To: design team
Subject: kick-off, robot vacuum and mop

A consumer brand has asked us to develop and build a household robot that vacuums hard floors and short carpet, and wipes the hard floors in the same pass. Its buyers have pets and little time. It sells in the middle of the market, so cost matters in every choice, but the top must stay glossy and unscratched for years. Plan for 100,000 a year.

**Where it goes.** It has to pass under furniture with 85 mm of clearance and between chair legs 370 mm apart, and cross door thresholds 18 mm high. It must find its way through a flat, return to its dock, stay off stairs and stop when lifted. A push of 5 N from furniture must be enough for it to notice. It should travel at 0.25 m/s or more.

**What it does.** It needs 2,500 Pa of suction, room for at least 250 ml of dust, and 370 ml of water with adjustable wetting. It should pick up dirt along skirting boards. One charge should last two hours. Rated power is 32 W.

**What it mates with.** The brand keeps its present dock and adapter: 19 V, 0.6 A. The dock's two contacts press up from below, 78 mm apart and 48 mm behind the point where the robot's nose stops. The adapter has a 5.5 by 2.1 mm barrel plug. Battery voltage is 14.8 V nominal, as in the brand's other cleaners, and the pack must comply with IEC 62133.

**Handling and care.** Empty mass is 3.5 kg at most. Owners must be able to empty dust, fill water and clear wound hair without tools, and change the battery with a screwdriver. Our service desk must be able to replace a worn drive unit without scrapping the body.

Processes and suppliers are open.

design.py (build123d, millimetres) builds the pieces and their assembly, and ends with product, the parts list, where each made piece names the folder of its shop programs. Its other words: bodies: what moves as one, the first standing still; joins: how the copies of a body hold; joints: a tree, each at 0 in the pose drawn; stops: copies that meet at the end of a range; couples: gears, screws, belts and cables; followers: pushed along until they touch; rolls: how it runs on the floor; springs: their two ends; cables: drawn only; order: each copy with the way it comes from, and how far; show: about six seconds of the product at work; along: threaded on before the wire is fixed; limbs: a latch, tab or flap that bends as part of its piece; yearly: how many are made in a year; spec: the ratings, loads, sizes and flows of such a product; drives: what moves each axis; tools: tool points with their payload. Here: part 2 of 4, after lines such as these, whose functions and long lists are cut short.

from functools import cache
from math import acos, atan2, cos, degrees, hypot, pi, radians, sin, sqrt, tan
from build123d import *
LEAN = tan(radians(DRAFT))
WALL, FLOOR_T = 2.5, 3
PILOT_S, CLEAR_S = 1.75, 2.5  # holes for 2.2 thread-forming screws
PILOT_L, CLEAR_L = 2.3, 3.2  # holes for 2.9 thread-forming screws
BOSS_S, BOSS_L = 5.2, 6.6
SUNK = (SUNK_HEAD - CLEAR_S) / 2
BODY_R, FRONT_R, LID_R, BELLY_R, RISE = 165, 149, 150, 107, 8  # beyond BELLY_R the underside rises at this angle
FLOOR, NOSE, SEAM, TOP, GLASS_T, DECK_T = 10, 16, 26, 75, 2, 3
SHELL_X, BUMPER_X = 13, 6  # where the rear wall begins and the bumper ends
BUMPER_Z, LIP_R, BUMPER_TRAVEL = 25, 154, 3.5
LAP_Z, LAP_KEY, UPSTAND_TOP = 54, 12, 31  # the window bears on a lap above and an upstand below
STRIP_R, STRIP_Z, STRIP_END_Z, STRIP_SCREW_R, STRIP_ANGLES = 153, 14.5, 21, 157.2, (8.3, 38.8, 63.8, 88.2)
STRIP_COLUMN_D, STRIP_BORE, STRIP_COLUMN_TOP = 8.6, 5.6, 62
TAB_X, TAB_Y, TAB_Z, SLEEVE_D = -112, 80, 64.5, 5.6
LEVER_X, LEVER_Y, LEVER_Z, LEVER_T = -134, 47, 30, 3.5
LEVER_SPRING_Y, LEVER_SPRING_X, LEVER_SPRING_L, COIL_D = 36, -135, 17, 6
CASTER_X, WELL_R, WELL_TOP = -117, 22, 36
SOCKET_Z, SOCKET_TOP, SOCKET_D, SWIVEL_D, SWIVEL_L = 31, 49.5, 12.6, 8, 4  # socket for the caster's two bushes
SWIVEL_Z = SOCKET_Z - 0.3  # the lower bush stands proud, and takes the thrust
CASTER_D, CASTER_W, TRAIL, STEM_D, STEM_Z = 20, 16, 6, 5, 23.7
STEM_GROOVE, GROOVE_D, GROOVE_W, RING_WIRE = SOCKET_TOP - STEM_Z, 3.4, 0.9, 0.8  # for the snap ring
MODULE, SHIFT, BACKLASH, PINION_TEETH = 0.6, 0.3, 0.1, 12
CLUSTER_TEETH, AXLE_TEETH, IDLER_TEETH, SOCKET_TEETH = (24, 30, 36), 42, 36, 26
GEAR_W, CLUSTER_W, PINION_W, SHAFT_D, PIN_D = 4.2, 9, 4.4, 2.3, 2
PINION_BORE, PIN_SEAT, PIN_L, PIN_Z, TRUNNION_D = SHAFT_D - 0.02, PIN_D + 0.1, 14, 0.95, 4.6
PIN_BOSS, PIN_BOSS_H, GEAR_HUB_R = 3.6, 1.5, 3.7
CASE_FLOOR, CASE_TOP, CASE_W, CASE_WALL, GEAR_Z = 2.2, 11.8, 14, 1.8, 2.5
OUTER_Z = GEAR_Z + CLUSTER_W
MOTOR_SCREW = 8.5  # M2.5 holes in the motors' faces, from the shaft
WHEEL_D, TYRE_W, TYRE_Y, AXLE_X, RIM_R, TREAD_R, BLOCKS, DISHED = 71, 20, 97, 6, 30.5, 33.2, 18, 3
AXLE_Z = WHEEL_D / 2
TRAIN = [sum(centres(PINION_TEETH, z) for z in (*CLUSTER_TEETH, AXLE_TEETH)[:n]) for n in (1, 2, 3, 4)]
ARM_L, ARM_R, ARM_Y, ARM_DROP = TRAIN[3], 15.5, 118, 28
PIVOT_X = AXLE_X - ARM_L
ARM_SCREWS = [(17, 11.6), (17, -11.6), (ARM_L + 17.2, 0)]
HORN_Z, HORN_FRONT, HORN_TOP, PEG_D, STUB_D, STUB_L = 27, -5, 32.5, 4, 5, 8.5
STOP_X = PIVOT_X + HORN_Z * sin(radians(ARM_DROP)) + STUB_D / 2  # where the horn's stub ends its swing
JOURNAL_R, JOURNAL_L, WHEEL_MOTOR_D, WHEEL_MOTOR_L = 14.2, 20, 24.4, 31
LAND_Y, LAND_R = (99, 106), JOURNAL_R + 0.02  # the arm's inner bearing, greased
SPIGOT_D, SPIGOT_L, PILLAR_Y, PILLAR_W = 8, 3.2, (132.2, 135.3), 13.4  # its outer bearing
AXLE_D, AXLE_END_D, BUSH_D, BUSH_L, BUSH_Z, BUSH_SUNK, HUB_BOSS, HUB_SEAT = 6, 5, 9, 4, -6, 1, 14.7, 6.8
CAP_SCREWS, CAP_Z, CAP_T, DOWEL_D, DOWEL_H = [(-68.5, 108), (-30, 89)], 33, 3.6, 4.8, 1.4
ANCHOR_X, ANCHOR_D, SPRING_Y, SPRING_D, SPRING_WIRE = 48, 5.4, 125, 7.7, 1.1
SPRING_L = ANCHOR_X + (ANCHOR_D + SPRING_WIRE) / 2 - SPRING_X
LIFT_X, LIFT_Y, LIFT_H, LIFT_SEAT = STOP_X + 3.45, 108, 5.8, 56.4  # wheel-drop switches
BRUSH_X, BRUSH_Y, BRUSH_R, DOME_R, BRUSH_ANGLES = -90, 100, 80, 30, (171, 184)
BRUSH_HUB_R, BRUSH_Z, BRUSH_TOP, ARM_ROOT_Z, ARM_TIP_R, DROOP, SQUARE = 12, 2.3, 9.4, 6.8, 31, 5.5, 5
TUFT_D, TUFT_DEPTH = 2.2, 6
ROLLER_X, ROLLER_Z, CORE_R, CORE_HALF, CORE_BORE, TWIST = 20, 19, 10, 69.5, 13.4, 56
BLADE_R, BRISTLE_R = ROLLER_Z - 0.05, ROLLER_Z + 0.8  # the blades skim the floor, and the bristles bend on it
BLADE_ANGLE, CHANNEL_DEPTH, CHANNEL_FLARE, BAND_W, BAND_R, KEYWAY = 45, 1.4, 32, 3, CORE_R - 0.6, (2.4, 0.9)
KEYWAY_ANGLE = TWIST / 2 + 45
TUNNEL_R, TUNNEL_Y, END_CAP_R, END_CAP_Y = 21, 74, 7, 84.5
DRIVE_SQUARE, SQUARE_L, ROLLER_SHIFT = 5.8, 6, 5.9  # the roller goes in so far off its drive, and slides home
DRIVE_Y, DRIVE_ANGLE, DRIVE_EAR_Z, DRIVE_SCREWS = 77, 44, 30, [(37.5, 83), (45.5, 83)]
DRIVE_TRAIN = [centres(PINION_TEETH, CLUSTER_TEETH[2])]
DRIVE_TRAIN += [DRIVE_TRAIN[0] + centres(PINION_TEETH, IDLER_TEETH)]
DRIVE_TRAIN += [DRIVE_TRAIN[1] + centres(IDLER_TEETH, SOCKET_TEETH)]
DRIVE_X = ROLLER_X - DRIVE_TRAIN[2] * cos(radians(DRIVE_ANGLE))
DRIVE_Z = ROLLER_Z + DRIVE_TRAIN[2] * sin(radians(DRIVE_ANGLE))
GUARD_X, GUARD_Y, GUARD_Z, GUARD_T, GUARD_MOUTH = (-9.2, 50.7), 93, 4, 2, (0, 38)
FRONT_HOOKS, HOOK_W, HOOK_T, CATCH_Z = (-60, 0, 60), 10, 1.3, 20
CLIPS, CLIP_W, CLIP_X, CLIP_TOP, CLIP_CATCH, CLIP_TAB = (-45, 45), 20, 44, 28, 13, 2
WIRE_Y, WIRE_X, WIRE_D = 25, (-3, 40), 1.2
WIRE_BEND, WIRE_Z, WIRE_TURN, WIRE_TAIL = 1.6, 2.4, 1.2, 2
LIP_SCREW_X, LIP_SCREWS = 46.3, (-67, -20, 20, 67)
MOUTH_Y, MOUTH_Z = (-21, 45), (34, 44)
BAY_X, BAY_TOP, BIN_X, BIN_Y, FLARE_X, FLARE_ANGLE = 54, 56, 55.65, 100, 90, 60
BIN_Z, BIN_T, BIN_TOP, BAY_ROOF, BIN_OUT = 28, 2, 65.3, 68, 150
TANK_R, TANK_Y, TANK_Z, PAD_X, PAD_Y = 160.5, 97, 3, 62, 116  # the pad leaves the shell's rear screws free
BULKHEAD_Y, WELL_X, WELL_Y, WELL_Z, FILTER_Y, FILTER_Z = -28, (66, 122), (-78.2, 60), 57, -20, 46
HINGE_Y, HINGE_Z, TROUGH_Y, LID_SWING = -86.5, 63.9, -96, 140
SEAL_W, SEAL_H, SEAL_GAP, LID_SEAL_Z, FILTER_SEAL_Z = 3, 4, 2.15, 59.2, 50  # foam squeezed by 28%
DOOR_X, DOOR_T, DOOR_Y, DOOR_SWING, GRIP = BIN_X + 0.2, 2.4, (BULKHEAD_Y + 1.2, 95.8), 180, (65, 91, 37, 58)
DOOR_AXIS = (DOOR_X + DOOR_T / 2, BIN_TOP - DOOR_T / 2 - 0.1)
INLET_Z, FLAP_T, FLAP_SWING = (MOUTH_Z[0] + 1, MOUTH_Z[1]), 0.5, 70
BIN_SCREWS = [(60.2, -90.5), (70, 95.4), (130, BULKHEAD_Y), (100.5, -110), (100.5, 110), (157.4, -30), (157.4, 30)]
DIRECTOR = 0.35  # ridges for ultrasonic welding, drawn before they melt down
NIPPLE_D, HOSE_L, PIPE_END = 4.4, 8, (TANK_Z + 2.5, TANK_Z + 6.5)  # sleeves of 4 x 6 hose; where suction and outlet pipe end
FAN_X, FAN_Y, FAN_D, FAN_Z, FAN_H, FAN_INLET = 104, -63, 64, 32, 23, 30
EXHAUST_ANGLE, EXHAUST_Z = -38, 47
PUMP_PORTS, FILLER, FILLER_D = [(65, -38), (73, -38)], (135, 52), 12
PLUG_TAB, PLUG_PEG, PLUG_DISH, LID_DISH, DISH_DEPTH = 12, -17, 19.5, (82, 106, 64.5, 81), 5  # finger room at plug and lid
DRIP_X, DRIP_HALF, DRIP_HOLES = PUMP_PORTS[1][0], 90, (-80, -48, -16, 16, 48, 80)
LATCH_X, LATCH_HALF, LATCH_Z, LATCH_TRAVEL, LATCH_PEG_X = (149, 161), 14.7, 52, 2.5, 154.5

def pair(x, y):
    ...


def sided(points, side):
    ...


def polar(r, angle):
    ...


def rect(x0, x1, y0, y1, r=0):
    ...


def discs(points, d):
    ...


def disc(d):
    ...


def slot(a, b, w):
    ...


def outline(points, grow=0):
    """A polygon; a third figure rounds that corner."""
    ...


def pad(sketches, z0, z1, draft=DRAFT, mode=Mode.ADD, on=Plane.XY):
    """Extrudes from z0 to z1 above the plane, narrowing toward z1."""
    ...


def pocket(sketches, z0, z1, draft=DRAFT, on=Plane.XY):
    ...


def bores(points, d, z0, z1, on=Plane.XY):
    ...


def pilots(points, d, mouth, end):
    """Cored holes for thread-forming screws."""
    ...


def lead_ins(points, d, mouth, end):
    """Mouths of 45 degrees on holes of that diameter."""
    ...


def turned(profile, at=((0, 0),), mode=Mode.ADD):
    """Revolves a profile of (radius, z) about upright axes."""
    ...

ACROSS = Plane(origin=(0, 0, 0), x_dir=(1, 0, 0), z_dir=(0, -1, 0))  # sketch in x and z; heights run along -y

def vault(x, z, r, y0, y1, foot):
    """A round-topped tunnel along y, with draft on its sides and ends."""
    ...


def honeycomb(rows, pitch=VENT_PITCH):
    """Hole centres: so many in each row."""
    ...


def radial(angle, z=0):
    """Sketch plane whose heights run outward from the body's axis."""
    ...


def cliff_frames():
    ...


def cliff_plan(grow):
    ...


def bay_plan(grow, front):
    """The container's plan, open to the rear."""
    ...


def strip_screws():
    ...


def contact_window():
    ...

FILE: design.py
def strip_bores():
    return pad(discs(strip_screws(), STRIP_BORE), STRIP_Z - 1, STRIP_COLUMN_TOP - 1.8, mode=Mode.PRIVATE)


def chin(t):
    """The bumper's lower edge as one solid, t inside its skin; it rises toward its ends."""
    with BuildPart() as p:
        turned([(0, STRIP_Z - 1), (BODY_R - 2.6 - t, STRIP_Z - 1), (BODY_R - 0.2 - t, BUMPER_Z), (0, BUMPER_Z)])
        pocket(outline([(-200, 0), (-200, STRIP_Z + t), (-45, STRIP_Z + t, 250), (BUMPER_X + 4, STRIP_END_Z + 0.5 + t), (BUMPER_X + 4, 0)]), -200, 200, 0, ACROSS)
    return p.part


def make_bumper_strip():
    with BuildPart() as p:
        with BuildPart():  # upstand that takes the knocks on the window's ridge
            r = BODY_R - WALL - 0.05
            turned([(r - 1.95, STRIP_Z + 1.5), (r - 0.4, STRIP_Z + 1.5), (r + 0.6, BUMPER_Z), (r, BUMPER_Z), (r - 0.08, UPSTAND_TOP - 1), (r - 0.6, UPSTAND_TOP), (r - 1.75, UPSTAND_TOP)])
            pad(rect(-200, BUMPER_X - 1, -200, 200), STRIP_Z, UPSTAND_TOP + 1, mode=Mode.INTERSECT)
        pad(discs(strip_screws(), STRIP_COLUMN_D), STRIP_Z, STRIP_COLUMN_TOP)
        with BuildPart(mode=Mode.SUBTRACT):
            pad(disc(2 * BODY_R), 0, BUMPER_Z, 0)
            add(chin(1), mode=Mode.SUBTRACT)
        with BuildPart():
            add(chin(0))
            add(chin(2.3), mode=Mode.SUBTRACT)
            bores([(0, 0)], 2 * STRIP_R - 0.6, 0, BUMPER_Z)
            pad(rect(-200, BUMPER_X, -200, 200), BUMPER_Z, STRIP_Z - 1, mode=Mode.INTERSECT)
        with BuildPart(mode=Mode.SUBTRACT):  # seam at the front
            pad(rect(-200, 0, -0.3, 0.3), STRIP_Z - 1, BUMPER_Z, 0)
            add(chin(0.3), mode=Mode.SUBTRACT)
        add(strip_bores(), mode=Mode.SUBTRACT)
        bores(strip_screws(), CLEAR_S, STRIP_COLUMN_TOP - 2, STRIP_COLUMN_TOP)
        for shift in (0, -BUMPER_TRAVEL):  # room for the cliff sensors
            pocket([Pos(shift, 0) * f * cliff_plan(WALL + 0.4) for f in cliff_frames()], STRIP_Z - 1, BUMPER_Z, 0)
    return p.part


def make_bumper_lever():
    x, y = polar(STRIP_SCREW_R, 180 - STRIP_ANGLES[0])
    column = STRIP_COLUMN_D / 2 - (LEVER_Z - STRIP_Z) * LEAN
    tip, seat = (x + column + 2.5 - LEVER_X, y - LEVER_Y), (LEVER_SPRING_X - LEVER_X, LEVER_SPRING_Y - LEVER_Y)
    elbow = (tip[0] + 5, tip[1])
    with BuildPart() as p:
        with BuildSketch() as plan:
            Circle(5)
            add([slot((0, 0), elbow, 4.6), slot(elbow, tip, 5), rect(0, 13.8, -0.95, 2.4, 0.6)])  # arm, nose, and a flag that clears the beam at half travel
            add([rect(seat[0] - 5, seat[0], seat[1] - 3.2, seat[1] + 3.6), rect(seat[0] - 1, seat[0] + 3, seat[1] - 1.3, seat[1] + 1.3)])  # spring seat and peg
        for end in (-1, 1):
            pad(plan.sketch, 0, end * LEVER_T / 2, 0)
        bores([(0, 0)], SLEEVE_D + 0.25, -2, 2)
    return p.part


# ---------------------------------------------------------------- gears and wheel modules

def gear_outline(teeth, shift, phase=0):
    """Involute teeth of 20 degrees; with phase 0 a tooth points along +x."""
    pitch, pressure = MODULE * teeth / 2, radians(20)
    base, tip, root = pitch * cos(pressure), pitch + MODULE * (1 + shift), pitch - MODULE * (1.25 - shift)
    involute = lambda a: tan(a) - a
    thick = MODULE * (pi / 2 + 2 * shift * tan(pressure)) - BACKLASH / 2
    half = lambda r: degrees(thick / 2 / pitch + involute(pressure) - involute(acos(min(base / r, 1))))
    start, step, edges = max(base, root), 360 / teeth, []
    for k in range(teeth):
        a = (k + phase) * step
        at = lambda r, s: polar(r, a + s * half(r))
        for s in (-1, 1):
            edges.append(Edge.make_three_point_arc(at(start, s), at((start + tip) / 2, s), at(tip, s)))
            if start > root:
                edges.append(Edge.make_line(at(root, s), at(start, s)))
        edges += [Edge.make_line(at(tip, -1), at(tip, 1)), Edge.make_line(at(root, 1), polar(root, a + step - half(root)))]
    return Face(Wire(edges))


def core_web(teeth, hub_r, z0, z1):
    """Thins a wheel to a web between hub and rim."""
    rim = MODULE * (teeth / 2 - 1.25 - SHIFT) - 1.7
    if rim > hub_r + 1.4:
        turned([(hub_r, z0), (rim, z0), (rim - 0.2, z1), (hub_r + 0.2, z1)], mode=Mode.SUBTRACT)


def pin_hole(case_side):
    """A gear's bore; the end that faces the case is sunk for the pin's boss."""
    way = -1 if case_side else 1
    floor = case_side + way * (PIN_BOSS_H - 0.1)
    bores([(0, 0)], PIN_D + 0.12, 0, CLUSTER_W)
    bores([(0, 0)], PIN_BOSS + 1, case_side, floor)
    lead_ins([(0, 0)], PIN_D + 0.12, floor, floor + way * 0.3)


def cluster_gear(teeth, case_side=0):
    with BuildPart() as p:
        pad(gear_outline(teeth, -SHIFT, 0.5), 0, GEAR_W, 0)
        pad(gear_outline(PINION_TEETH, SHIFT), GEAR_W, CLUSTER_W, 0)
        core_web(teeth, GEAR_HUB_R, 0, 2)
        pin_hole(case_side)
    return p.part


def make_first_gear():
    return cluster_gear(CLUSTER_TEETH[0])


def make_second_gear():
    return cluster_gear(CLUSTER_TEETH[1], CLUSTER_W)


def make_third_gear():
    return cluster_gear(CLUSTER_TEETH[2])


def make_axle_gear():
    with BuildPart() as p:
        pad(gear_outline(AXLE_TEETH, -SHIFT, 0.5), 0, GEAR_W, 0)
        pad(disc(9), GEAR_W, CLUSTER_W)
        core_web(AXLE_TEETH, 5, 0, 2)
        bores([(0, 0)], BUSH_D + 3, 0, BUSH_SUNK)
        bores([(0, 0)], AXLE_D - 0.12, 0, CLUSTER_W)
        lead_ins([(0, 0)], AXLE_D - 0.12, CLUSTER_W, CLUSTER_W - 0.3)
    return p.part


def make_idler_gear():
    with BuildPart() as p:
        pad(gear_outline(IDLER_TEETH, -SHIFT, 0.5), 0, GEAR_W, 0)
        pad(disc(6.1), GEAR_W, CLUSTER_W)
        core_web(IDLER_TEETH, GEAR_HUB_R, 0, 2)
        pin_hole(CLUSTER_W)
    return p.part


def make_socket_gear():
    with BuildPart() as p:
        pad(gear_outline(SOCKET_TEETH, SHIFT), 0, GEAR_W, 0)
        turned([(0, GEAR_W), (6, GEAR_W), (6, 5.5), (5.04, 5.5), (5.04, 10.8), (4.6, 11.3), (0, 11.3)])  # seat of a 6800 bearing
        half = DRIVE_SQUARE / 2 + 0.12
        pocket(rect(-half, half, -half, half, 0.5), 11.3, 11.5 - SQUARE_L)
        core_web(SOCKET_TEETH, 3, 0, 2)
        pad(disc(TRUNNION_D), 0, OUTER_Z - CASE_W, 0)
        pocket(disc(2.2), 5.5, -1)
    return p.part


def make_motor_pinion():
    with BuildPart() as p:
        pad(gear_outline(PINION_TEETH, SHIFT), 0, PINION_W, 0)
        bores([(0, 0)], PINION_BORE, 0, PINION_W)
        lead_ins([(0, 0)], PINION_BORE, PINION_W, PINION_W - 0.4)
    return p.part


def arm_plan(inset):
    with BuildSketch() as s:
        add(slot((0, 0), (ARM_L, 0), 2 * (ARM_R - inset)))
        if not inset:
            add(discs(ARM_SCREWS[2:], BOSS_S + 0.8))
            add(outline([(HORN_FRONT, 10), (14, 10), (3.5, HORN_TOP, 3), (HORN_FRONT, HORN_TOP, 1)]))
    return s.sketch


def gear_pins():
    return [(x, 0) for x in TRAIN[:3]]


def pin_bosses(points):
    """The pins are pressed into a case, down to the floors of these bosses."""
    top = CASE_FLOOR + PIN_BOSS_H
    pad(discs(points, PIN_BOSS), CASE_FLOOR, top, 0)
    bores(points, PIN_D - 0.01, PIN_Z, top)
    lead_ins(points, PIN_D - 0.01, top, top - 0.3)


def pin_sockets(points):
    """Blind sockets in a cover, with funnels that find the pins' ends."""
    depth = PIN_Z + PIN_L + 0.05 - CASE_TOP
    pad(discs(points, 4.6), CASE_W - CASE_TOP, depth + 0.95, 0)
    bores(points, PIN_SEAT, 0, depth)
    lead_ins(points, PIN_SEAT, 0, 0.7)


def make_left_gear_case():
    with BuildPart() as p:
        pad(arm_plan(0), 0, CASE_FLOOR, 0)
        with BuildPart():
            pad(slot((0, 0), (ARM_L, 0), 2 * ARM_R), CASE_FLOOR, CASE_TOP, 1)
            pocket(arm_plan(CASE_WALL), CASE_TOP, CASE_FLOOR, 1)
        pad(discs(ARM_SCREWS, BOSS_S), CASE_FLOOR, CASE_TOP)
        # Horn: its stub meets the lower stop and the switch; its peg takes the spring
        pad(discs([(0, HORN_Z)], STUB_D), 0, -STUB_L)
        pad(rect(HORN_FRONT, HORN_FRONT + 1.7, ARM_R - 1.6, HORN_TOP - 1), CASE_FLOOR, CASE_TOP)
        pad(discs([(0, HORN_Z)], PEG_D), CASE_FLOOR, CASE_W)
        # The sleeve round the motor is the arm's inner journal
        pad(disc(2 * JOURNAL_R + 0.1), 0, -JOURNAL_L)
        pocket(disc(WHEEL_MOTOR_D + 0.6), -JOURNAL_L, 0)
        pad(discs([(ARM_L, 0)], BUSH_D + 4), 0, BUSH_Z)
        pocket(discs([(ARM_L, 0)], BUSH_D - 0.01), BUSH_Z, BUSH_Z + BUSH_L)
        pocket(discs([(ARM_L, 0)], AXLE_D + 2.2), BUSH_Z + BUSH_L, CASE_FLOOR)
        bores([(0, 0)], 6.6, 0, CASE_FLOOR)
        bores(pair(0, MOTOR_SCREW), 2.8, 0, CASE_FLOOR)
        pin_bosses(gear_pins())
        pilots(ARM_SCREWS, PILOT_S, CASE_TOP, CASE_FLOOR)
    return p.part


def make_left_gear_cover():
    t = CASE_W - CASE_TOP
    with BuildPart() as p:
        pad(arm_plan(0), 0, t, 0)
        with BuildPart():  # lap that keeps dust out
            pad(arm_plan(CASE_WALL + 0.2), 0, -1, 0)
            pocket(arm_plan(CASE_WALL + 1.4), 0, -1, 0)
            bores(ARM_SCREWS, BOSS_S + 0.6, -1, 0)
            bores([(ARM_L - 4, 0)], 2 * ARM_R + 6, -1, 0)
        for z0, z1 in ((0, -BUSH_SUNK), (t, BUSH_L + 0.4)):
            pad(discs([(ARM_L, 0)], BUSH_D + 4), z0, z1, 0)
        r = SPIGOT_D / 2
        turned([(2, t), (r + 2, t), (r + 2, t + 0.25), (r, t + 0.25), (r, t + SPIGOT_L - 0.5), (r - 0.5, t + SPIGOT_L), (2.2, t + SPIGOT_L)])  # outer journal and thrust collar
        bores([(ARM_L, 0)], BUSH_D - 0.06, -BUSH_SUNK, BUSH_L - BUSH_SUNK)  # blind: its floor takes the wheel's thrust
        bores([(0, HORN_Z)], PEG_D + 0.1, 0, t)
        pin_sockets(gear_pins())
        bores(ARM_SCREWS, CLEAR_S, 0, t)
    return p.part


def mirrored(part, about=Plane.XZ):
    with BuildPart() as p:
        add(mirror(part, about, mode=Mode.PRIVATE))
    return p.part


def make_right_gear_case():
    return mirrored(make_left_gear_case())


def make_right_gear_cover():
    return mirrored(make_left_gear_cover())


def axle_profile():
    """The hub stops on its step, and the gear on its collar."""
    end, r, step, gear = ARM_Y + CASE_TOP + BUSH_L - BUSH_SUNK - 0.5 - TYRE_Y, AXLE_D / 2 - 0.03, AXLE_END_D / 2, ARM_Y + GEAR_Z - TYRE_Y
    collar = [(r, gear - 1.6), (r + 0.6, gear - 1.6), (r + 0.6, gear), (r, gear)]
    return [(0, HUB_SEAT + 0.2), (step - 0.4, HUB_SEAT + 0.2), (step, HUB_SEAT + 0.6), (step, HUB_BOSS - 0.3), (r, HUB_BOSS + 0.5), *collar, (r, end - 0.4), (r - 0.4, end), (0, end)]


def make_axle():
    with BuildPart() as p:
        turned(axle_profile())
    return p.part


def rim_plan(grow):
    with BuildSketch() as s:
        Circle(RIM_R + grow)
        with PolarLocations(RIM_R, 6):
            Rectangle(1.8 + 2 * grow, 2.4)
    return s.sketch


def make_wheel_hub():
    with BuildPart() as p:
        pad(rim_plan(0), 0, TYRE_W)
        pocket(disc(2 * RIM_R - 4.4), TYRE_W, 2.2)
        turned([(0, 1), (25.5, 1), (24, DISHED + 2.2), (0, DISHED + 2.2)])
        pad([Rot(0, 0, a) * rect(3, RIM_R - 1.5, -0.7, 0.7) for a in range(0, 360, 60)], 1, 10)
        pad(disc(10), 1, HUB_BOSS - 0.1)
        turned([(3.6, 0), (23.4, 0), (22.2, DISHED), (4.4, DISHED)], mode=Mode.SUBTRACT)  # the inner face is dished round a boss
        bores([(0, 0)], AXLE_END_D - 0.06, HUB_BOSS, HUB_SEAT)
        lead_ins([(0, 0)], AXLE_END_D - 0.06, HUB_BOSS - 0.1, HUB_BOSS - 0.5)
        pocket(disc(AXLE_END_D - 1), HUB_SEAT, 2.2, 2)
    return p.part


def make_tyre():
    step = 360 / BLOCKS
    with BuildPart() as p:
        pad(disc(2 * TREAD_R), 0, TYRE_W, 0)
        for row, edge in enumerate((0, TYRE_W)):  # two staggered rows of blocks
            with BuildSketch(mode=Mode.PRIVATE) as tread:
                Circle(WHEEL_D / 2)
                with PolarLocations(WHEEL_D / 2, BLOCKS, row * step / 2):
                    Rectangle(2 * (WHEEL_D / 2 - TREAD_R) + 0.6, 5.6, mode=Mode.SUBTRACT)
            pad(tread.sketch, TYRE_W / 2, edge, 0)
        pad(rim_plan(0), 0, TYRE_W, mode=Mode.SUBTRACT)
    return p.part


def cap_rib():
    """Rear edge of the cap's ribs, from the top down; it keeps clear of the tyre."""
    return [(LIFT_X + 3.8, LIFT_SEAT), (PIVOT_X + 17.8, 45), (PIVOT_X + 17.4, AXLE_Z)]


def cap_bore():
    """It bears on its inner land only."""
    return [vault(PIVOT_X, AXLE_Z, LAND_R, -LAND_Y[1] - 1, 1.5 - LAND_Y[0], CAP_Z - 1), vault(PIVOT_X, AXLE_Z, JOURNAL_R + 0.4, -ARM_Y - 5, -LAND_Y[1], CAP_Z - 1)]


def make_left_pivot_cap():
    (x0, y0), (x1, y1) = CAP_SCREWS
    near, far = -(ARM_Y - 0.2), -LAND_Y[0]
    with BuildPart() as p:
        add(vault(PIVOT_X, AXLE_Z, JOURNAL_R + 3.2, near, far, CAP_Z))
        pad([rect(x0 - 3.6, PIVOT_X - 12, -y0 - 6, -y0 + 6, 2), rect(PIVOT_X + 13.5, PIVOT_X + 17.3, near + 0.3, -y1, 0), rect(PIVOT_X + 13.5, x1 + 3.6, -y1 - 4, -y1 + 3.6, 1.5)], CAP_Z, CAP_Z + CAP_T)
        # Two ribs with pegs carry the wheel-drop switch, and a third is the arm's lower stop
        pegs, stop_y, tooth = [(LIFT_X + 1.75, s * 3.25 - LIFT_Y) for s in (-1, 1)], near + 1.7, LIFT_SEAT + 5.1
        with BuildPart():
            pad([rect(PIVOT_X + 1, PIVOT_X + 24, y - 1.3, y + 1.3) for _, y in pegs] + [rect(PIVOT_X + 1, PIVOT_X + 24, stop_y - 1.5, stop_y + 1.7)], AXLE_Z, tooth)
            side = [(PIVOT_X, AXLE_Z), (PIVOT_X, LIFT_SEAT), (STOP_X, LIFT_SEAT), (STOP_X + 0.06, tooth), (LIFT_X + 2.8, tooth), *cap_rib()]
            pad(outline(side), 0, 150, 0, Mode.INTERSECT, ACROSS)
            pocket(rect(PIVOT_X, 0, stop_y + 2, 0), LIFT_SEAT, tooth + 1, 0)
        pad(discs(pegs, 1.94), LIFT_SEAT, LIFT_SEAT + LIFT_H - 1)
        add(cap_bore(), mode=Mode.SUBTRACT)
        pocket(discs(sided(CAP_SCREWS, -1), DOWEL_D + 0.1), CAP_Z, CAP_Z + DOWEL_H + 0.2)
        pocket(discs(sided(CAP_SCREWS, -1), CLEAR_L + 0.1), CAP_Z + CAP_T, CAP_Z)
    return p.part


def make_right_pivot_cap():
    return mirrored(make_left_pivot_cap())


def coil(d, wire, length):
    with BuildPart() as p:
        turned([(d / 2 - wire, 0), (d / 2, 0), (d / 2, length), (d / 2 - wire, length)])
    return p.part


def make_wheel_spring():
    return coil(SPRING_D, SPRING_WIRE, SPRING_L)


def make_lever_spring():
    return coil(COIL_D, 0.5, LEVER_SPRING_L)


def make_latch_spring():
    return coil(COIL_D, 0.5, LATCH_Z - BIN_Z - BIN_T)


# ---------------------------------------------------------------- caster and side brushes

def bowl_skin(t):
    r, top = WELL_R - 2 - t, WELL_TOP - 3
    return [(0, 5.5 + t), (r - 0.5, 5.5 + t, 13 - t), (r, top), (0, top)]


def make_caster_bowl():
    r, roof, half = WELL_R - 2, CASTER_D + 1.5, CASTER_W / 2 + 0.4
    well = lambda g: rect(TRAIL - CASTER_D / 2 - 1 - g, TRAIL + CASTER_D / 2 + 1 + g, -half - g, half + g, 2.5 + g)
    with BuildPart() as p:
        pad(well(1.8), 5, roof + 2)
        pad(rect(TRAIL - 2.6, TRAIL + 2.6, -r, r), 5, CASTER_D / 2 + 2.6)
        turned(bowl_skin(0.8), mode=Mode.INTERSECT)
        with BuildPart():
            turned(bowl_skin(0))
            turned(bowl_skin(2), mode=Mode.SUBTRACT)
        pad(disc(9.4), roof + 1, SWIVEL_Z)
        pocket(well(0), 5, roof)
        bores([(0, 0)], STEM_D - 0.12, SWIVEL_Z, STEM_Z)
        lead_ins([(0, 0)], STEM_D - 0.12, SWIVEL_Z, SWIVEL_Z - 0.3)
        bores([(TRAIL, CASTER_D / 2)], 2.94, -r, r, ACROSS)
    return p.part


def make_caster_roller():
    r, half = CASTER_D / 2, CASTER_W / 2
    quarter = [(1.6, half), (3.3, half), (3.5, 1), (r - 3.6, 1), (r - 3.4, half - 0.6), (r - 1.6, half - 0.6), (r - 0.5, half / 2, 12)]
    with BuildPart() as p:
        turned([*quarter, (r, 0.0), *[(q[0], -q[1], *q[2:]) for q in quarter[::-1]]])
    return p.part


def stem_profile():
    r, end = STEM_D / 2 - 0.03, SOCKET_TOP + 3 - STEM_Z
    return [(0, 0), (r - 0.4, 0), (r, 0.4), (r, end - 0.4), (r - 0.4, end), (0, end)]


def make_caster_stem():
    with BuildPart() as p:
        turned(stem_profile())
        turned([(GROOVE_D / 2, STEM_GROOVE), (3, STEM_GROOVE), (3, STEM_GROOVE + GROOVE_W), (GROOVE_D / 2, STEM_GROOVE + GROOVE_W)], mode=Mode.SUBTRACT)  # the ring closes into this groove
    return p.part


def arm_plane(angle):
    """Sketch plane across a brush arm, which droops outward."""
    way = Vector(*polar(cos(radians(DROOP)), angle), -sin(radians(DROOP)))
    return Plane(origin=(0, 0, ARM_ROOT_Z + 0.5), x_dir=(*polar(1, angle + 90), 0), z_dir=way)


def oval(w, h):
    with BuildSketch() as s:
        Ellipse(w / 2, h / 2)
    return s.sketch


def brush_hub_blank():
    r = BRUSH_HUB_R
    with BuildPart() as p:
        turned([(0, BRUSH_Z), (r - 0.3, BRUSH_Z, 3), (r, ARM_ROOT_Z - 0.6), (r - 0.2, BRUSH_TOP), (0, BRUSH_TOP)])
        for angle in (0, 120, 240):
            pad(oval(6.6, 4), r - 3, ARM_TIP_R, 0, on=arm_plane(angle))
        turned([(5.2, BRUSH_TOP), (r - 2, BRUSH_TOP), (r - 2.3, 4.6, 1), (5.4, 4.6)], mode=Mode.SUBTRACT)
        half = SQUARE / 2 - 0.03
        pocket(rect(-half, half, -half, half), BRUSH_TOP, 4.6)
    return p.part


def make_brush_hub():
    with BuildPart() as p:
        add(brush_hub_blank())
        for angle in (0, 120, 240):
            bores([(0, 0)], TUFT_D, ARM_TIP_R - TUFT_DEPTH, ARM_TIP_R + 1, arm_plane(angle))
    return p.part


def make_bristle_tuft():
    """A fan of nylon bristles that bends along the floor; it points along +x."""
    on = arm_plane(0)
    with BuildPart() as p:
        pad(disc(TUFT_D - 0.05), ARM_TIP_R - TUFT_DEPTH, ARM_TIP_R, 0, on=on)
        pad(oval(4.1, 2.4), ARM_TIP_R, ARM_TIP_R + 3, 0, on=on)
        root = on.from_local_coords((0, 0, ARM_TIP_R + 1))
        for k in range(-3, 4):
            stations = [(root.X, 0.42 * k, root.Z, 0.7), (root.X + 20, 0.8 * k, 1.2, 0.75), (BRUSH_R - 0.12 * k * k, 1.75 * k, 0.8, 0.8)]
            loft([Plane.YZ.offset(x) * discs([(y, z)], 2 * r) for x, y, z, r in stations], ruled=True)
    return p.part


def make_felt_washer():
    with BuildPart() as p:
        pad(disc(15), 0, 2, 0)
        bores([(0, 0)], 8.2, 0, 2)
    return p.part


# ---------------------------------------------------------------- roller, its drive and its guard

def chevron(section, half=CORE_HALF):
    """A section that winds from the roller's middle to each end."""
    side = Solid.extrude_linear_with_rotation(section.face().rotate(Axis.Z, -TWIST / 2), (0, 0, 0), (0, 0, half), TWIST * half / CORE_HALF)
    return [side, side.mirror(Plane.XY)]


def foot(grow, *crown):
    """Section of what lies in a channel of the core; crown: one side of what stands on it."""
    floor = CORE_R - CHANNEL_DEPTH - grow
    side = [(floor, 2 + grow), (CORE_R + 0.2, 2 + grow + (CORE_R + 0.2 - floor) * tan(radians(CHANNEL_FLARE))), *crown]
    return outline(side + sided(side, -1))


def keyways(grow):
    wide, deep = KEYWAY
    return Rot(0, 0, KEYWAY_ANGLE) * rect(-CORE_BORE / 2 - 0.4 - deep - grow, CORE_BORE / 2 + 0.4 + deep + grow, -wide / 2 - grow, wide / 2 + grow)


def core_pins(reach):
    """The bore from each end; keyways at the drive end."""
    free = dict(mode=Mode.PRIVATE)
    pins = [pad(disc(CORE_BORE + 0.8 + 2 * reach * LEAN), s * (CORE_HALF + reach), s, **free) for s in (1, -1)]
    return [pins[0][0] + pad(keyways(0.05 + reach * LEAN), CORE_HALF + reach, CORE_HALF - 8.5, **free), pins[1][0]]


def make_roller_core():
    """Four winding channels take the blades and the bristle strips, and a step at each end the blades' band."""
    step, channel = CORE_HALF - BAND_W, (CORE_R + 1, 2)
    end = [(CORE_R, step), (BAND_R, step), (BAND_R, CORE_HALF), (0, CORE_HALF)]
    with BuildPart() as p:
        turned(sided(end, -1) + end)
        for a in (0, 180):
            add([Rot(0, 0, a) * side for side in chevron(foot(-0.002, channel), CORE_HALF + 1)], mode=Mode.SUBTRACT)
            add([Rot(0, 0, a + 90) * side for side in chevron(foot(0.03, channel), step - 0.5)], mode=Mode.SUBTRACT)
        add(core_pins(0), mode=Mode.SUBTRACT)
    return p.part


def roller_plug(tail):
    """A spigot for the core and a flange that keeps hair out."""
    r = CORE_BORE / 2 + 0.4 - 0.04
    turned([(r - 1.8, -8), (r - 8 * LEAN, -8), (r, 0), (12, 0), (12, 2), *tail, (r - 2, -0.2)])


def make_roller_drive_end():
    neck, half = DRIVE_Y - 0.3 - CORE_HALF, DRIVE_SQUARE / 2
    with BuildPart() as p:
        roller_plug([(4.3, 2), (4.2, neck), (0, neck), (0, neck - 0.5), (1.5, neck - 0.5), (2, -0.2)])
        pad(Rot(0, 0, BLADE_ANGLE) * keyways(0) - disc(CORE_BORE - 1), 0, -7.5)
        pad(rect(-half, half, -half, half, 0.6), neck, neck + SQUARE_L - 0.7, 0)
        pad(rect(-half, half, -half, half, 0.6), neck + SQUARE_L - 0.7, neck + SQUARE_L, 35)  # lead-in
        pocket(disc(2.6), neck - 0.6, neck + SQUARE_L - 2)
    return p.part

def make_roller_idle_end():
    with BuildPart() as p:
        roller_plug([(3.3, 2), (3.2, 5), (2.7, 5), (2.6, 7), (1.47, 7), (1.47, -0.9), (3.1, -0.9), (3.2, -0.2)])
    return p.part


def make_roller_cap():
    long = END_CAP_Y - TUNNEL_Y - 0.5
    with BuildPart() as p:
        turned([(3.9, 0), (END_CAP_R, 0), (END_CAP_R - 0.12, long, 0.6), (2.2, long), (2.2, 5.5), (3.48, 5.5), (3.48, 2.5), (3.8, 2.2)])  # seat of a 683 bearing
    return p.part


def make_roller_blade():
    """Both blades, moulded over the core as one cage with a band round each end."""
    blade = chevron(foot(0, (CORE_R + 2, 1), (BLADE_R, 0.7)), CORE_HALF - 0.3)
    with BuildPart() as p:
        add([Rot(0, 0, a) * side for side in blade for a in (0, 180)])
        for s in (-1, 1):
            turned([(r, s * z) for r, z in ((BAND_R, CORE_HALF - BAND_W), (CORE_R + 1.4, CORE_HALF - BAND_W), (CORE_R + 1.4, CORE_HALF - 0.2), (BAND_R, CORE_HALF - 0.2))])
        notch = ROLLER_Z - WIRE_Z - WIRE_D
        pocket([rect(e * notch, e * BRISTLE_R, s * WIRE_Y - 1.2, s * WIRE_Y + 1.2) for s in (-1, 1) for e in (-1, 1)], -8, 8, 0, ACROSS)  # for the guard's wires
    return p.part


def make_bristle_row():
    with BuildPart() as p:
        add(chevron(foot(0, (CORE_R + 1.6, 2.2)), CORE_HALF - BAND_W - 0.6))
        tufts = []
        for z in [1.7 + 3.4 * k for k in range(7)] + [WIRE_Y + 2.9 + 3.3 * k for k in range(12)]:  # with a gap for each of the guard's wires
            for s in (-1, 1):
                on = radial(TWIST * (z / CORE_HALF - 0.5), s * z)
                tufts.append(Solid.make_cone(1.1, 1.6, BRISTLE_R - CORE_R - 0.8, on.offset(CORE_R + 0.8)))
        add(tufts)
    return p.part


def drive_points():
    """Shafts of the roller drive along its case: motor, cluster, idler, roller."""
    return [(0, 0), *[polar(d, DRIVE_ANGLE) for d in DRIVE_TRAIN]]


def drive_screws():
    spots = [(28, 16.6), (28, -16.6), (-17.2, 0)]
    return [tuple(Vector(s).rotate(Axis.Z, DRIVE_ANGLE))[:2] for s in spots]


def drive_motor_screws():
    return [polar(MOTOR_SCREW, DRIVE_ANGLE + a) for a in (-90, 90)]


def drive_plan(inset, ears=False):
    big, small, end = ARM_R - inset, 12.4 - inset, drive_points()[3]
    a = degrees(acos((big - small) / DRIVE_TRAIN[2]))
    at = lambda c, r, turn: Vector(c) + Vector(polar(r, DRIVE_ANGLE + turn))
    with BuildSketch() as s:
        with BuildLine():
            ThreePointArc(at((0, 0), big, a), at((0, 0), big, 180), at((0, 0), big, -a))
            Line(at((0, 0), big, -a), at(end, small, -a))
            ThreePointArc(at(end, small, -a), at(end, small, 0), at(end, small, a))
            Line(at(end, small, a), at((0, 0), big, a))
        make_face()
        if ears:
            add(discs(drive_screws(), BOSS_S + 2))
    return s.sketch


def make_roller_case():
    motor, cluster, idler, roller = drive_points()
    ear_y = DRIVE_Z - DRIVE_EAR_Z
    with BuildPart() as p:
        pad(drive_plan(0, True), 0, CASE_FLOOR, 0)
        pad(drive_plan(0), CASE_FLOOR, CASE_TOP, 1)
        pad(discs(drive_screws(), BOSS_S + 1), CASE_FLOOR, CASE_TOP)
        pad(rect(roller[0], DRIVE_SCREWS[1][0] + 4 - DRIVE_X, ear_y - 2.8, ear_y), 0, CASE_TOP)  # mounting ear
        pocket(drive_plan(CASE_WALL), CASE_TOP, CASE_FLOOR, 1)
        pad(discs([roller], 22), CASE_FLOOR, 6.2)
        for x, y in DRIVE_SCREWS:
            pocket(rect(x - DRIVE_X - 1.7, x - DRIVE_X + 1.7, ear_y - 4, ear_y + 1), CASE_TOP, y - DRIVE_Y - 1.6)
        pocket(discs([roller], 19.16), 6.2, 1)  # bonded seat of a 6800 bearing
        bores([roller], 16, 0, 1)
        bores([motor], 6.6, 0, CASE_FLOOR)
        bores(drive_motor_screws(), 2.8, 0, CASE_FLOOR)
        pin_bosses([cluster, idler])
        pilots(drive_screws(), PILOT_S, CASE_TOP, CASE_FLOOR)
    return p.part


def make_roller_case_cover():
    t = CASE_W - CASE_TOP
    with BuildPart() as p:
        pad(drive_plan(0, True), 0, t, 0)
        pin_sockets(drive_points()[1:3])
        bores(drive_points()[3:], TRUNNION_D + 0.2, 0, t)
        bores(drive_screws(), CLEAR_S, 0, t)
    return p.part


def hook_profile():
    """A front hook; the guard swings off these once its clips are free."""
    x, z, top = GUARD_X[0], CATCH_Z, CATCH_Z + 3.8
    return outline([(x + 0.3, GUARD_Z + 2), (x, FLOOR), (x - 0.12, z + 0.1), (x - 1, z + 0.1), (x - 1, z + 1.2), (x + 0.4, top), (x + HOOK_T, top), (x + HOOK_T + 0.4, GUARD_Z + 2)])


def clip_gap():
    """Inside a clip's loop, seen from the side."""
    x0, x1 = CLIP_X, GUARD_X[1]
    return outline([(x0 + 1.5, CLIP_TAB - 1), (x0 + 1.8, CLIP_TOP - 1.5, 1.3), (x1 - 1.9, CLIP_TOP - 1.5, 1.3), (x1 - 1.55, CLIP_TAB - 1)])


def clip_profile():
    """A sprung loop whose free leg carries the barb and ends in the finger tab; 3 N forward frees it."""
    x0, x1, z = CLIP_X, GUARD_X[1], CLIP_CATCH + 0.1
    barb = [(x1, z), (x1 + 1, z), (x1 + 1, z + 0.9), (x1 - 0.1, z + 3.4)]
    return outline([(x0, GUARD_Z), (x0 + 3, GUARD_Z), (x0 + 3, CLIP_TAB), (x1 - 0.15, CLIP_TAB), *barb, (x1 - 0.35, CLIP_TOP, 2.8), (x0 + 0.3, CLIP_TOP, 2.8)]) - clip_gap()


def clip_rooms(front, grow):
    return [rect(front, GUARD_X[1] + 2, y - CLIP_W / 2 - grow, y + CLIP_W / 2 + grow) for y in CLIPS]


def lip_screws():
    return [(LIP_SCREW_X, y) for y in LIP_SCREWS]


def make_roller_guard():
    (x0, x1), (m0, m1), deck = GUARD_X, GUARD_MOUTH, GUARD_Z + GUARD_T
    with BuildPart() as p:
        pad(rect(x0, x1, -GUARD_Y, GUARD_Y, 2), FLOOR, GUARD_Z)
        pocket(rect(x0 + 1.7, x1 - 1.6, -GUARD_Y + 1.6, GUARD_Y - 1.6, 1), FLOOR, deck)
        pad(rect(m0 - 1.6, m1 - 1, -TUNNEL_Y - 1.8, TUNNEL_Y + 1.8), deck - 1, FLOOR)
        pad(rect(ROLLER_X - 4, ROLLER_X + 4, -82, -79.6), deck - 1, ROLLER_Z - END_CAP_R - 0.05)  # holds the roller's cap in
        pocket(rect(m0, m1, -TUNNEL_Y, TUNNEL_Y), FLOOR, GUARD_Z)
        pocket(outline([(x0 - 1, GUARD_Z - 1), (x0 + 2.8, GUARD_Z - 1), (x0 - 1, GUARD_Z + 2.8)]), -GUARD_Y, GUARD_Y, 0, ACROSS)  # ramp
        with BuildPart():  # post behind the cap, which keeps the roller in its drive
            pad(rect(ROLLER_X - 3, ROLLER_X + 3, -END_CAP_Y - 3, -END_CAP_Y - 0.05), deck - 1, ROLLER_Z + 3)
            pocket(outline([(-END_CAP_Y, ROLLER_Z), (-END_CAP_Y, ROLLER_Z + 4), (-END_CAP_Y - 2, ROLLER_Z + 4)]), 0, 40, 0, Plane.YZ)
        for y in FRONT_HOOKS:
            with BuildPart():
                pad(hook_profile(), -y - HOOK_W, -y + HOOK_W, 0, on=ACROSS)
                pad(rect(x0 - 5, x0 + 5, y - HOOK_W / 2, y + HOOK_W / 2), deck, CATCH_Z + 5, mode=Mode.INTERSECT)
        pocket(clip_rooms(CLIP_X + 1.5, 1.2), FLOOR, GUARD_Z - 1)
        with BuildPart():
            pad(clip_profile(), -GUARD_Y, GUARD_Y, 0, on=ACROSS)
            pad(clip_rooms(CLIP_X - 1, 0), CLIP_TAB, CLIP_TOP + 1, mode=Mode.INTERSECT)
        pad([slot((WIRE_X[0] - 3.2, y), (WIRE_X[0] - 2, y), 2.6) for y in (-WIRE_Y, WIRE_Y)], GUARD_Z + 0.5, WIRE_Z, 12)  # fenders ahead of the wires
        bores(pair(WIRE_X[0], WIRE_Y) + pair(WIRE_X[1], WIRE_Y), WIRE_D + 0.1, GUARD_Z, deck)
        bores(lip_screws(), CLEAR_S, GUARD_Z, deck)
        lead_ins(lip_screws(), CLEAR_S, GUARD_Z, GUARD_Z + SUNK)
    return p.part


def guard_wire(bent_over):
    """A bow whose two legs pass through the guard, and are bent over after fitting."""
    (x0, x1), deck = WIRE_X, GUARD_Z + GUARD_T
    with BuildPart() as p:
        with BuildLine() as path:
            FilletPolyline((x0, 0, deck), (x0, 0, WIRE_Z), (x1, 0, WIRE_Z), (x1, 0, deck), radius=WIRE_BEND)
            for x, way in ((x0, -1), (x1, 1)):
                if bent_over:
                    turn = TangentArc((x, 0, deck), (x + way * WIRE_TURN, 0, deck + WIRE_TURN), tangent=(0, 0, 1))
                    end = Line(turn @ 1, turn @ 1 + (way * WIRE_TAIL, 0, 0))
                else:
                    end = Line((x, 0, deck), (x, 0, deck + pi / 2 * WIRE_TURN + WIRE_TAIL))
        with BuildSketch(Plane(origin=end @ 1, z_dir=end % 1)):
            Circle(WIRE_D / 2)
        sweep(path=path.wire())
    return p.part


def make_guard_wire():
    return guard_wire(True)


def wire_rooms():
    """Room for the wires' rear ends."""
    return [slot((WIRE_X[1] + 0.4, y), (WIRE_X[1] + WIRE_TURN + WIRE_TAIL, y), 2.4) for y in (-WIRE_Y, WIRE_Y)]


def make_scraper_lip():
    deck, edge = GUARD_Z + GUARD_T, GUARD_MOUTH[1]
    with BuildPart() as p:
        profile = [(edge + 10.8, deck), (edge - 0.2, deck), (edge - 7, 0), (edge - 7.8, 0.7), (edge - 0.6, deck + 1.1), (edge + 10.8, deck + 1.1)]
        pad(outline(profile), -TUNNEL_Y + 0.5, TUNNEL_Y - 0.5, 0, on=ACROSS)
        bores(lip_screws(), 3, deck, deck + 2)
        pocket([rect(edge - 8, edge - 3.1, y - 0.9, y + 0.9) for y in (-WIRE_Y, WIRE_Y)] + wire_rooms() + clip_rooms(CLIP_X - 0.4, 1.2), 0, deck + 2, 0)
    return p.part


def make_lip_clamp():
    z, edge = GUARD_Z + GUARD_T + 1, GUARD_MOUTH[1]
    with BuildPart() as p:
        pad(rect(edge, edge + 10.8, -TUNNEL_Y + 1, TUNNEL_Y - 1, 1), z, FLOOR - 0.2, 0)
        pad(discs(lip_screws(), 4.8), FLOOR - 0.2, FLOOR + 3)
        pilots(lip_screws(), PILOT_S + 0.1, z, FLOOR + 3)
        pocket(wire_rooms() + clip_rooms(CLIP_X - 0.4, 1.2), z, FLOOR, 0)
    return p.part


# ---------------------------------------------------------------- container for dust and water

def bin_plan(inset):
    with BuildSketch() as s:
        add(bay_plan(-inset, BIN_X + inset))
        Circle(BODY_R - inset, mode=Mode.INTERSECT)
    return s.sketch


def tank_plan(inset):
    with BuildSketch() as s:
        add(rect(BIN_X + inset, 200, -TANK_Y + inset, TANK_Y - inset, 4 - inset))
        Circle(TANK_R - inset, mode=Mode.INTERSECT)
    return s.sketch


def pad_plan(grow):
    with BuildSketch() as s:
        Circle(TANK_R + grow)
        add(rect(PAD_X - grow, 200, -PAD_Y - grow, PAD_Y + grow), mode=Mode.INTERSECT)
        fillet(s.vertices().group_by(Axis.X)[0], 6 + grow)
    return s.sketch


def bin_slides(reach):
    """Contact window, drawn forward; exhaust holes, drawn rearward."""
    free = dict(mode=Mode.PRIVATE)
    front = pad(contact_window(), BIN_X + WALL + 0.7, BIN_X - reach, 0, on=Plane.YZ, **free)
    vents = []
    for u, v in honeycomb([6, 7, 6, 7, 6, 7], 5.2):
        y = polar(BODY_R, EXHAUST_ANGLE)[1] + u
        wall = sqrt(BODY_R**2 - y * y)
        vents += pad(discs([(y, EXHAUST_Z + v)], 3.6), wall + 6, wall - 6, 1, on=Plane.YZ, **free)
    return front, vents


def director(plan, z):
    """A ridge along the outline that plan(grow) gives, which melts first and seals the weld."""
    with BuildPart():
        pad(plan(0.3), z, z + DIRECTOR, 30)
        pad(plan(-0.3), z, z + DIRECTOR, -30, Mode.SUBTRACT)


def pipe_bores():
    """Each pipe has a socket for a sleeve on the pump's nipple."""
    deck, r = BIN_Z + BIN_T, 2.95
    socket = [(0, deck), (r + 0.4, deck), (r, deck - 0.5), (r, deck - HOSE_L), (2.4, deck - HOSE_L), (2.35, deck - HOSE_L - 1.4), (1.25, deck - HOSE_L - 2.4)]
    return [bore for port, end in zip(PUMP_PORTS, PIPE_END) for bore in turned([*socket, (1.05, end), (0, end)], [port], Mode.PRIVATE)]


def make_dust_box():
    deck = BIN_Z + BIN_T
    (x0, x1), (y0, y1), (hinge_x, hinge_z) = LATCH_X, DOOR_Y, DOOR_AXIS
    spread = (BIN_TOP - deck) * LEAN
    with BuildPart() as p:
        # Bulkhead between dust and fan, filler neck, latch housing and screw bosses
        pad(rect(BIN_X, BODY_R, BULKHEAD_Y - 1.2, BULKHEAD_Y + 1.2), deck, BIN_TOP)
        pocket(rect(WELL_X[0] - 2.1, WELL_X[1] + 2.1, -40, -20), BIN_TOP + 0.1, WELL_Z)
        pocket(rect(WELL_X[0] - 3.6, WELL_X[1] + 3.6, -40, -20), BIN_TOP - 2, BIN_TOP, 0)
        pad(discs([FILLER], FILLER_D + 4.4), deck - 1, BIN_TOP)
        pad(rect(x0 - 2.9, BODY_R, -LATCH_HALF - 2.9, LATCH_HALF + 2.9), deck - 1, BIN_TOP)
        pad(discs(BIN_SCREWS, BOSS_S + 0.2), deck - 1, BIN_TOP)
        pad(bin_plan(1), BIN_Z, BIN_TOP + 1, mode=Mode.INTERSECT)
        with BuildPart():
            pad(bin_plan(0), BIN_Z, BIN_TOP)
            pocket(bin_plan(WALL), BIN_TOP, deck)
        pad(discs([FILLER], FILLER_D + 2.6), BIN_TOP, BIN_TOP + 1, 0)  # the neck passes through the top
        pocket(rect(x0 - 0.5, x1 + 0.5, -LATCH_HALF - 0.5, LATCH_HALF + 0.5), BIN_TOP, deck)
        pocket(rect(x1 - 1, BODY_R + 3, -12, 12), BIN_TOP + 0.1, LATCH_Z - LATCH_TRAVEL)  # for the thumb
        pad(discs([(LATCH_PEG_X, 0)], 4.4), deck - 1, 40)
        # The dust room's whole front is the doorway: two jambs with rebates, and slots for the door's trunnions
        pad([rect(BIN_X - 1.25, BIN_X + 5, y0 - 5.6, y0 - 1), rect(BIN_X - 1.25, BIN_X + 7.5, y1 - 1, BIN_Y - 0.02)], BIN_Z, BIN_TOP)
        pocket(rect(BAY_X - 3, BIN_X + 9, y0 - spread, y1 + spread), BIN_TOP, deck)
        pocket(rect(BAY_X - 3, DOOR_X + DOOR_T + spread, y0 - 1.45 - spread, y1 + 1.45 + spread), BIN_TOP, deck)
        pocket(rect(BAY_X - 3, BIN_X, y0 - 1.45, y1 + 1.45), deck, BIN_Z, 0)
        pocket(slot((hinge_x, hinge_z), (hinge_x, BIN_TOP + 2), DOOR_T + 0.2), -BIN_Y - 1, 4 - y0, 0, ACROSS)
        wall = BAY_X - (BIN_Z - FLOOR) * LEAN
        pad([rect(wall, BIN_X + 1, y - 1, y + 1) for y in (1.2 - BIN_Y, -54, BIN_Y - 1.2)], BIN_Z, BAY_TOP - 6)  # stop ribs
        with BuildPart():  # tongue that locates the tank for welding
            pad(tank_plan(WALL + 0.1), BIN_Z, BIN_Z - 1.8, 0)
            pocket(tank_plan(WALL + 1.3), BIN_Z, BIN_Z - 1.8, 0)
        with BuildPart():  # skirt
            turned([(BODY_R - 3.2, 22), (BODY_R - 2.2, 22), (BODY_R - 0.1, 24.4), (BODY_R, BIN_Z), (BODY_R - 3.3, BIN_Z)])
            pad(bay_plan(-3.4, BIN_X), BIN_Z + 0.5, 21, mode=Mode.INTERSECT)
        pad([Pos(FAN_X, FAN_Y) * Rot(0, 0, a) * rect(FAN_D / 2 + 0.2, FAN_D / 2 + 2.2, -2.5, 2.5) for a in (25, 115, 195)], deck - 1, 40)  # locate the fan
        # Suction pipe, whose gap to the tank's floor strains the water, and outlet pipe, which is welded with the tank
        for port, end in zip(PUMP_PORTS, PIPE_END):
            turned([(0, BIN_Z), (4.8, BIN_Z), (4.7, deck - HOSE_L - 1.8), (2.8, deck - HOSE_L - 4), (2.6, end), (0, end)], [port])
        add(pipe_bores(), mode=Mode.SUBTRACT)
        pocket(discs([FILLER], FILLER_D), BIN_TOP + 1, BIN_Z - 1)
        pilots(BIN_SCREWS, PILOT_S + 0.05, BIN_TOP, BIN_TOP - 10)
        for cuts in bin_slides(1):
            add(cuts, mode=Mode.SUBTRACT)
    return p.part


def doorway(inset):
    """The dust room's open front, seen from ahead."""
    (y0, y1), deck = DOOR_Y, BIN_Z + BIN_T
    spread = (BIN_TOP - deck) * LEAN
    return outline([(y0, deck), (y1, deck), (y1 + spread, BIN_TOP), (y0 - spread, BIN_TOP)], -inset)


def door_grip(grow):
    y0, y1, z0, z1 = GRIP
    return rect(y0 - grow, y1 + grow, z0 - grow, z1 + grow, 3 + grow)


def make_dust_door():
    """It hangs on two trunnions, and its foam ring holds it shut; dirt is tipped out over the flush floor."""
    (y0, y1), back, on = DOOR_Y, DOOR_X + DOOR_T, Plane.YZ
    with BuildPart() as p:
        pad(rect(y0 - 1.2, y1 + 1.2, BIN_Z + BIN_T + 0.25, DOOR_AXIS[1]), DOOR_X, back, 0, on=on)
        pad(discs([DOOR_AXIS], DOOR_T), 0.6 - BIN_Y, 3.7 - y0, 0, on=ACROSS)
        with BuildPart():  # skirt that carries the seal
            pad(doorway(SEAL_GAP), back, back + SEAL_H, on=on)
            pad(doorway(SEAL_GAP + 1.4), back + SEAL_H, back, mode=Mode.SUBTRACT, on=on)
        pad(door_grip(1.8), back, DOOR_X + 9.8, on=on)
        middle = (GRIP[0] + GRIP[1]) / 2
        pocket(door_grip(0) - rect(middle - 1, middle + 1, 0, 100), DOOR_X, DOOR_X + 8, on=on)  # finger and thumb pinch the fin
        pocket(rect(*MOUTH_Y, *INLET_Z, 3), DOOR_X, back, 0, on)
    return p.part


def make_door_seal():
    with BuildPart() as p:
        pad(doorway(SEAL_GAP - SEAL_W), 0, SEAL_H, 0)
        pocket(doorway(SEAL_GAP), 0, SEAL_H, 0)
    return p.part


def make_inlet_flap():
    """Bonded above the inlet; suction lifts it, and it falls shut when the fan stops."""
    with BuildPart() as p:
        pad(rect(MOUTH_Y[0] - 1.4, MOUTH_Y[1] + 1.4, INLET_Z[0] - 1, INLET_Z[1] + 7, 1.5), 0, FLAP_T, 0)
    return p.part


def well_plan(grow, y0=WELL_Y[0]):
    return rect(WELL_X[0] - grow, WELL_X[1] + grow, y0 - grow, WELL_Y[1] + grow, 5 + grow)


def trough(grow):
    """Side view of the hinge's trough; the open lid leans on the upper edge of its ramp."""
    top, floor, wall = BIN_TOP + 2, WELL_Z + 2 - grow, WELL_Y[0] - 2 + grow
    return outline([(TROUGH_Y - 1.4 * grow, top), (TROUGH_Y + 8 - 0.4 * grow, floor), (wall - 0.1, floor), (wall, top)])


def hinge_bores(d, reach):
    on = Plane.YZ
    spot = discs([(HINGE_Y, HINGE_Z)], d)
    return [*pad(spot, WELL_X[0] + 7, WELL_X[0] - reach, 0, Mode.PRIVATE, on), *pad(spot, WELL_X[1] - 7, WELL_X[1] + reach, 0, Mode.PRIVATE, on)]


def plug_plan(grow):
    """The filler plug from above: flange, pull tab and tether."""
    with BuildSketch() as s:
        add([disc(FILLER_D + 3.6 + 2 * grow), slot((0, 0), (0, PLUG_TAB), 10 + 2 * grow), slot((0, 0), (0, PLUG_PEG), 5 + 2 * grow)])
    return s.sketch


def finger_dishes(grow):
    return [discs([(FILLER[0], FILLER[1] + PLUG_DISH)], 16 + 2 * grow), rect(LID_DISH[0] - grow, LID_DISH[1] + grow, LID_DISH[2] - grow, LID_DISH[3] + grow, 4 + grow)]


def lid_tab(grow):
    middle = sum(WELL_X) / 2
    return rect(middle - 8 - grow, middle + 8 + grow, WELL_Y[1] - 4, LID_DISH[2] + 5 + grow, 2 + grow)


def make_dust_box_top():
    top = BIN_TOP + 2
    with BuildPart() as p:
        pad(bin_plan((BIN_TOP - BIN_Z) * LEAN), BIN_TOP, top, 0)
        with BuildPart():  # tongue that locates it, and laps the joint
            pad(bin_plan(WALL + 0.1), BIN_TOP, BIN_TOP - 1.5, 0)
            pocket(bin_plan(WALL + 1.3), BIN_TOP, BIN_TOP - 1.5, 0)
            pocket([*[rect(0, 200, y - 1.5, y + 1.5) for y in (BULKHEAD_Y, HINGE_Y)], rect(140, 200, -LATCH_HALF - 3.2, LATCH_HALF + 3.2), rect(0, BIN_X + 8, DOOR_Y[0] - 5.8, BIN_Y)], BIN_TOP, BIN_TOP - 1.5, 0)
            bores(BIN_SCREWS, BOSS_S + 0.4, BIN_TOP, BIN_TOP - 1.5)
        (x0, x1), y1 = WELL_X, WELL_Y[1]
        pad(rect(x0 - 3.4, x1 + 3.4, TROUGH_Y - 0.5, y1 + 3.4, 3), BIN_TOP, BIN_TOP - 1.9, 0)
        with BuildPart():
            pad(rect(x0 - 2, x1 + 2, TROUGH_Y, y1 + 2, 4), BIN_TOP, WELL_Z)
            pocket(outline([(TROUGH_Y - 0.8, BIN_TOP), (TROUGH_Y - 0.8, WELL_Z), (TROUGH_Y + 7.2, WELL_Z)]), 0, 200, 0, Plane.YZ)
        pad(well_plan(1.9, FILTER_Y), WELL_Z + 1, FILTER_Z - 2)
        pad(finger_dishes(1.7), BIN_TOP, top - DISH_DEPTH - 1.7)
        pocket(finger_dishes(0), top, top - DISH_DEPTH)
        pocket(lid_tab(0.3), top, BIN_TOP, 0)
        pocket(rect(x0 - 1.4, x1 + 1.4, HINGE_Y + 5, y1 + 1.4, 6.4), top, BIN_TOP, 0)  # seat of the lid
        pocket(well_plan(0), top, WELL_Z + 2)
        with BuildPart(mode=Mode.SUBTRACT):  # the hinge has a trough of its own, outside the seal
            pad(trough(0), 0, 200, 0, on=Plane.YZ)
            pad(rect(x0, x1, -150, 0), top, WELL_Z, mode=Mode.INTERSECT)
        pocket(rect(x0 + 0.5, x1 - 0.5, HINGE_Y, WELL_Y[0] + 6), top, LID_SEAL_Z + SEAL_H - 0.2, 0)
        pocket(well_plan(-0.1, FILTER_Y), WELL_Z + 2, FILTER_Z)
        pocket(rect(x0 + 3.5, x1 - 3.5, FILTER_Y + 3.5, y1 - 3.5, 2), FILTER_Z, FILTER_Z - 2, 0)
        pocket(rect(BAY_X, DOOR_X + DOOR_T + 0.02, DOOR_Y[0] - 1.5, DOOR_Y[1] + 1.5), BIN_TOP, top, 0)  # the open door stands against this edge
        bores([(FAN_X, FAN_Y)], FAN_INLET, WELL_Z, WELL_Z + 2)
        bores([FILLER], FILLER_D + 2.9, BIN_TOP, top)
        bores([(FILLER[0], FILLER[1] + PLUG_PEG)], 2.6, BIN_TOP, top)
        pocket(Pos(*FILLER) * plug_plan(0.3), top - 1, top, 0)
        bores(BIN_SCREWS, CLEAR_S, BIN_TOP, top)
        lead_ins(BIN_SCREWS, CLEAR_S, top, top - SUNK)
        pocket([rect(LATCH_X[1] - 5, LATCH_X[1] + 0.3, s * 11.8, s * (LATCH_HALF + 0.3)) for s in (-1, 1)], BIN_TOP, top, 0)
        add(hinge_bores(PIN_D - 0.02, 4), mode=Mode.SUBTRACT)
    return p.part


def make_filter_lid():
    (x0, x1), top = WELL_X, BIN_TOP + 2
    with BuildPart() as p:
        pad([rect(x0 - 1.2, x1 + 1.2, HINGE_Y + 7.5, WELL_Y[1] + 1.2, 6.2), rect(x0 + 1.2, x1 - 1.2, HINGE_Y, HINGE_Y + 12), lid_tab(0)], BIN_TOP, top, 0)
        r = top - HINGE_Z - 0.01
        with BuildPart():  # rolled edge with a knuckle at each end
            pad([discs([(HINGE_Y, HINGE_Z)], 2 * r), rect(HINGE_Y, HINGE_Y + r - 0.01, HINGE_Z, BIN_TOP + 1)], x0 + 1.2, x1 - 1.2, 0, on=Plane.YZ)
            pocket(rect(x0 + 8.5, x1 - 8.5, HINGE_Y - 1.5, HINGE_Y + 5), HINGE_Z - 5, BIN_TOP)
            pocket(rect(x0 + 8.4, x1 - 8.4, HINGE_Y - 5, HINGE_Y + 5), HINGE_Z - 5, HINGE_Z)
        pad(rect(x0 + 1.25, x1 - 1.25, HINGE_Y + 1.5, WELL_Y[0] + 7), BIN_TOP, LID_SEAL_Z + SEAL_H, 0)  # thicker behind the knuckles
        pad([rect(x - 1, x + 1, WELL_Y[0] + 3, FILTER_Y + 15) for x in (x0 + 23, x1 - 23)], BIN_TOP, LID_SEAL_Z + 0.1)  # ribs along the air's way
        with BuildPart():  # skirt that carries the seal
            pad(well_plan(-SEAL_GAP), BIN_TOP, LID_SEAL_Z)
            pad(well_plan(-SEAL_GAP - 1.6), LID_SEAL_Z, BIN_TOP, mode=Mode.SUBTRACT)
        pad([rect(x - 0.6, x + 0.6, FILTER_Y + 6, WELL_Y[1] - 6) for x in (x0 + SEAL_GAP + 0.8, x1 - SEAL_GAP - 0.8)], LID_SEAL_Z, FILTER_Z + 11.6)  # press the filter home
        add(hinge_bores(PIN_D + 0.2, 2), mode=Mode.SUBTRACT)
    return p.part


def seal(z, y0):
    """A foam ring for the well's wall at that height, as cut."""
    inner = -SEAL_GAP - (BIN_TOP + 2 - z - SEAL_H / 2) * LEAN
    with BuildPart() as p:
        pad(well_plan(inner + SEAL_W, y0), 0, SEAL_H, 0)
        pocket(well_plan(inner, y0), 0, SEAL_H, 0)
    return p.part


def make_lid_seal():
    return seal(LID_SEAL_Z, WELL_Y[0])


def make_filter_seal():
    return seal(FILTER_SEAL_Z, FILTER_Y)


def make_latch_key():
    (x0, x1), tooth = LATCH_X, BAY_ROOF + 1.6
    with BuildPart() as p:
        pad(rect(x0, x1, -LATCH_HALF, LATCH_HALF), LATCH_Z, BIN_TOP)
        pocket(rect(x0 + 1.8, x1 + 2, -12.1, 12.1), BIN_TOP, LATCH_Z + WALL)
        for s in (-1, 1):
            with BuildPart():
                pad(rect(x1 - 4.6, x1 - 0.6, s * 12.12, s * (LATCH_HALF - 0.14)), BIN_TOP - 0.01, tooth)
                pocket(outline([(x1 - 5, BAY_ROOF - 0.8), (x1 - 1.4, tooth + 0.2), (x1 - 5, tooth + 0.2)]), -20, 20, 0, ACROSS)  # lead-in
        pad(discs([(LATCH_PEG_X, 0)], 4.4), LATCH_Z, 40 + LATCH_TRAVEL)
    return p.part


def drip_plan(half_width):
    return slot((DRIP_X, -DRIP_HALF), (DRIP_X, DRIP_HALF), 2 * half_width)
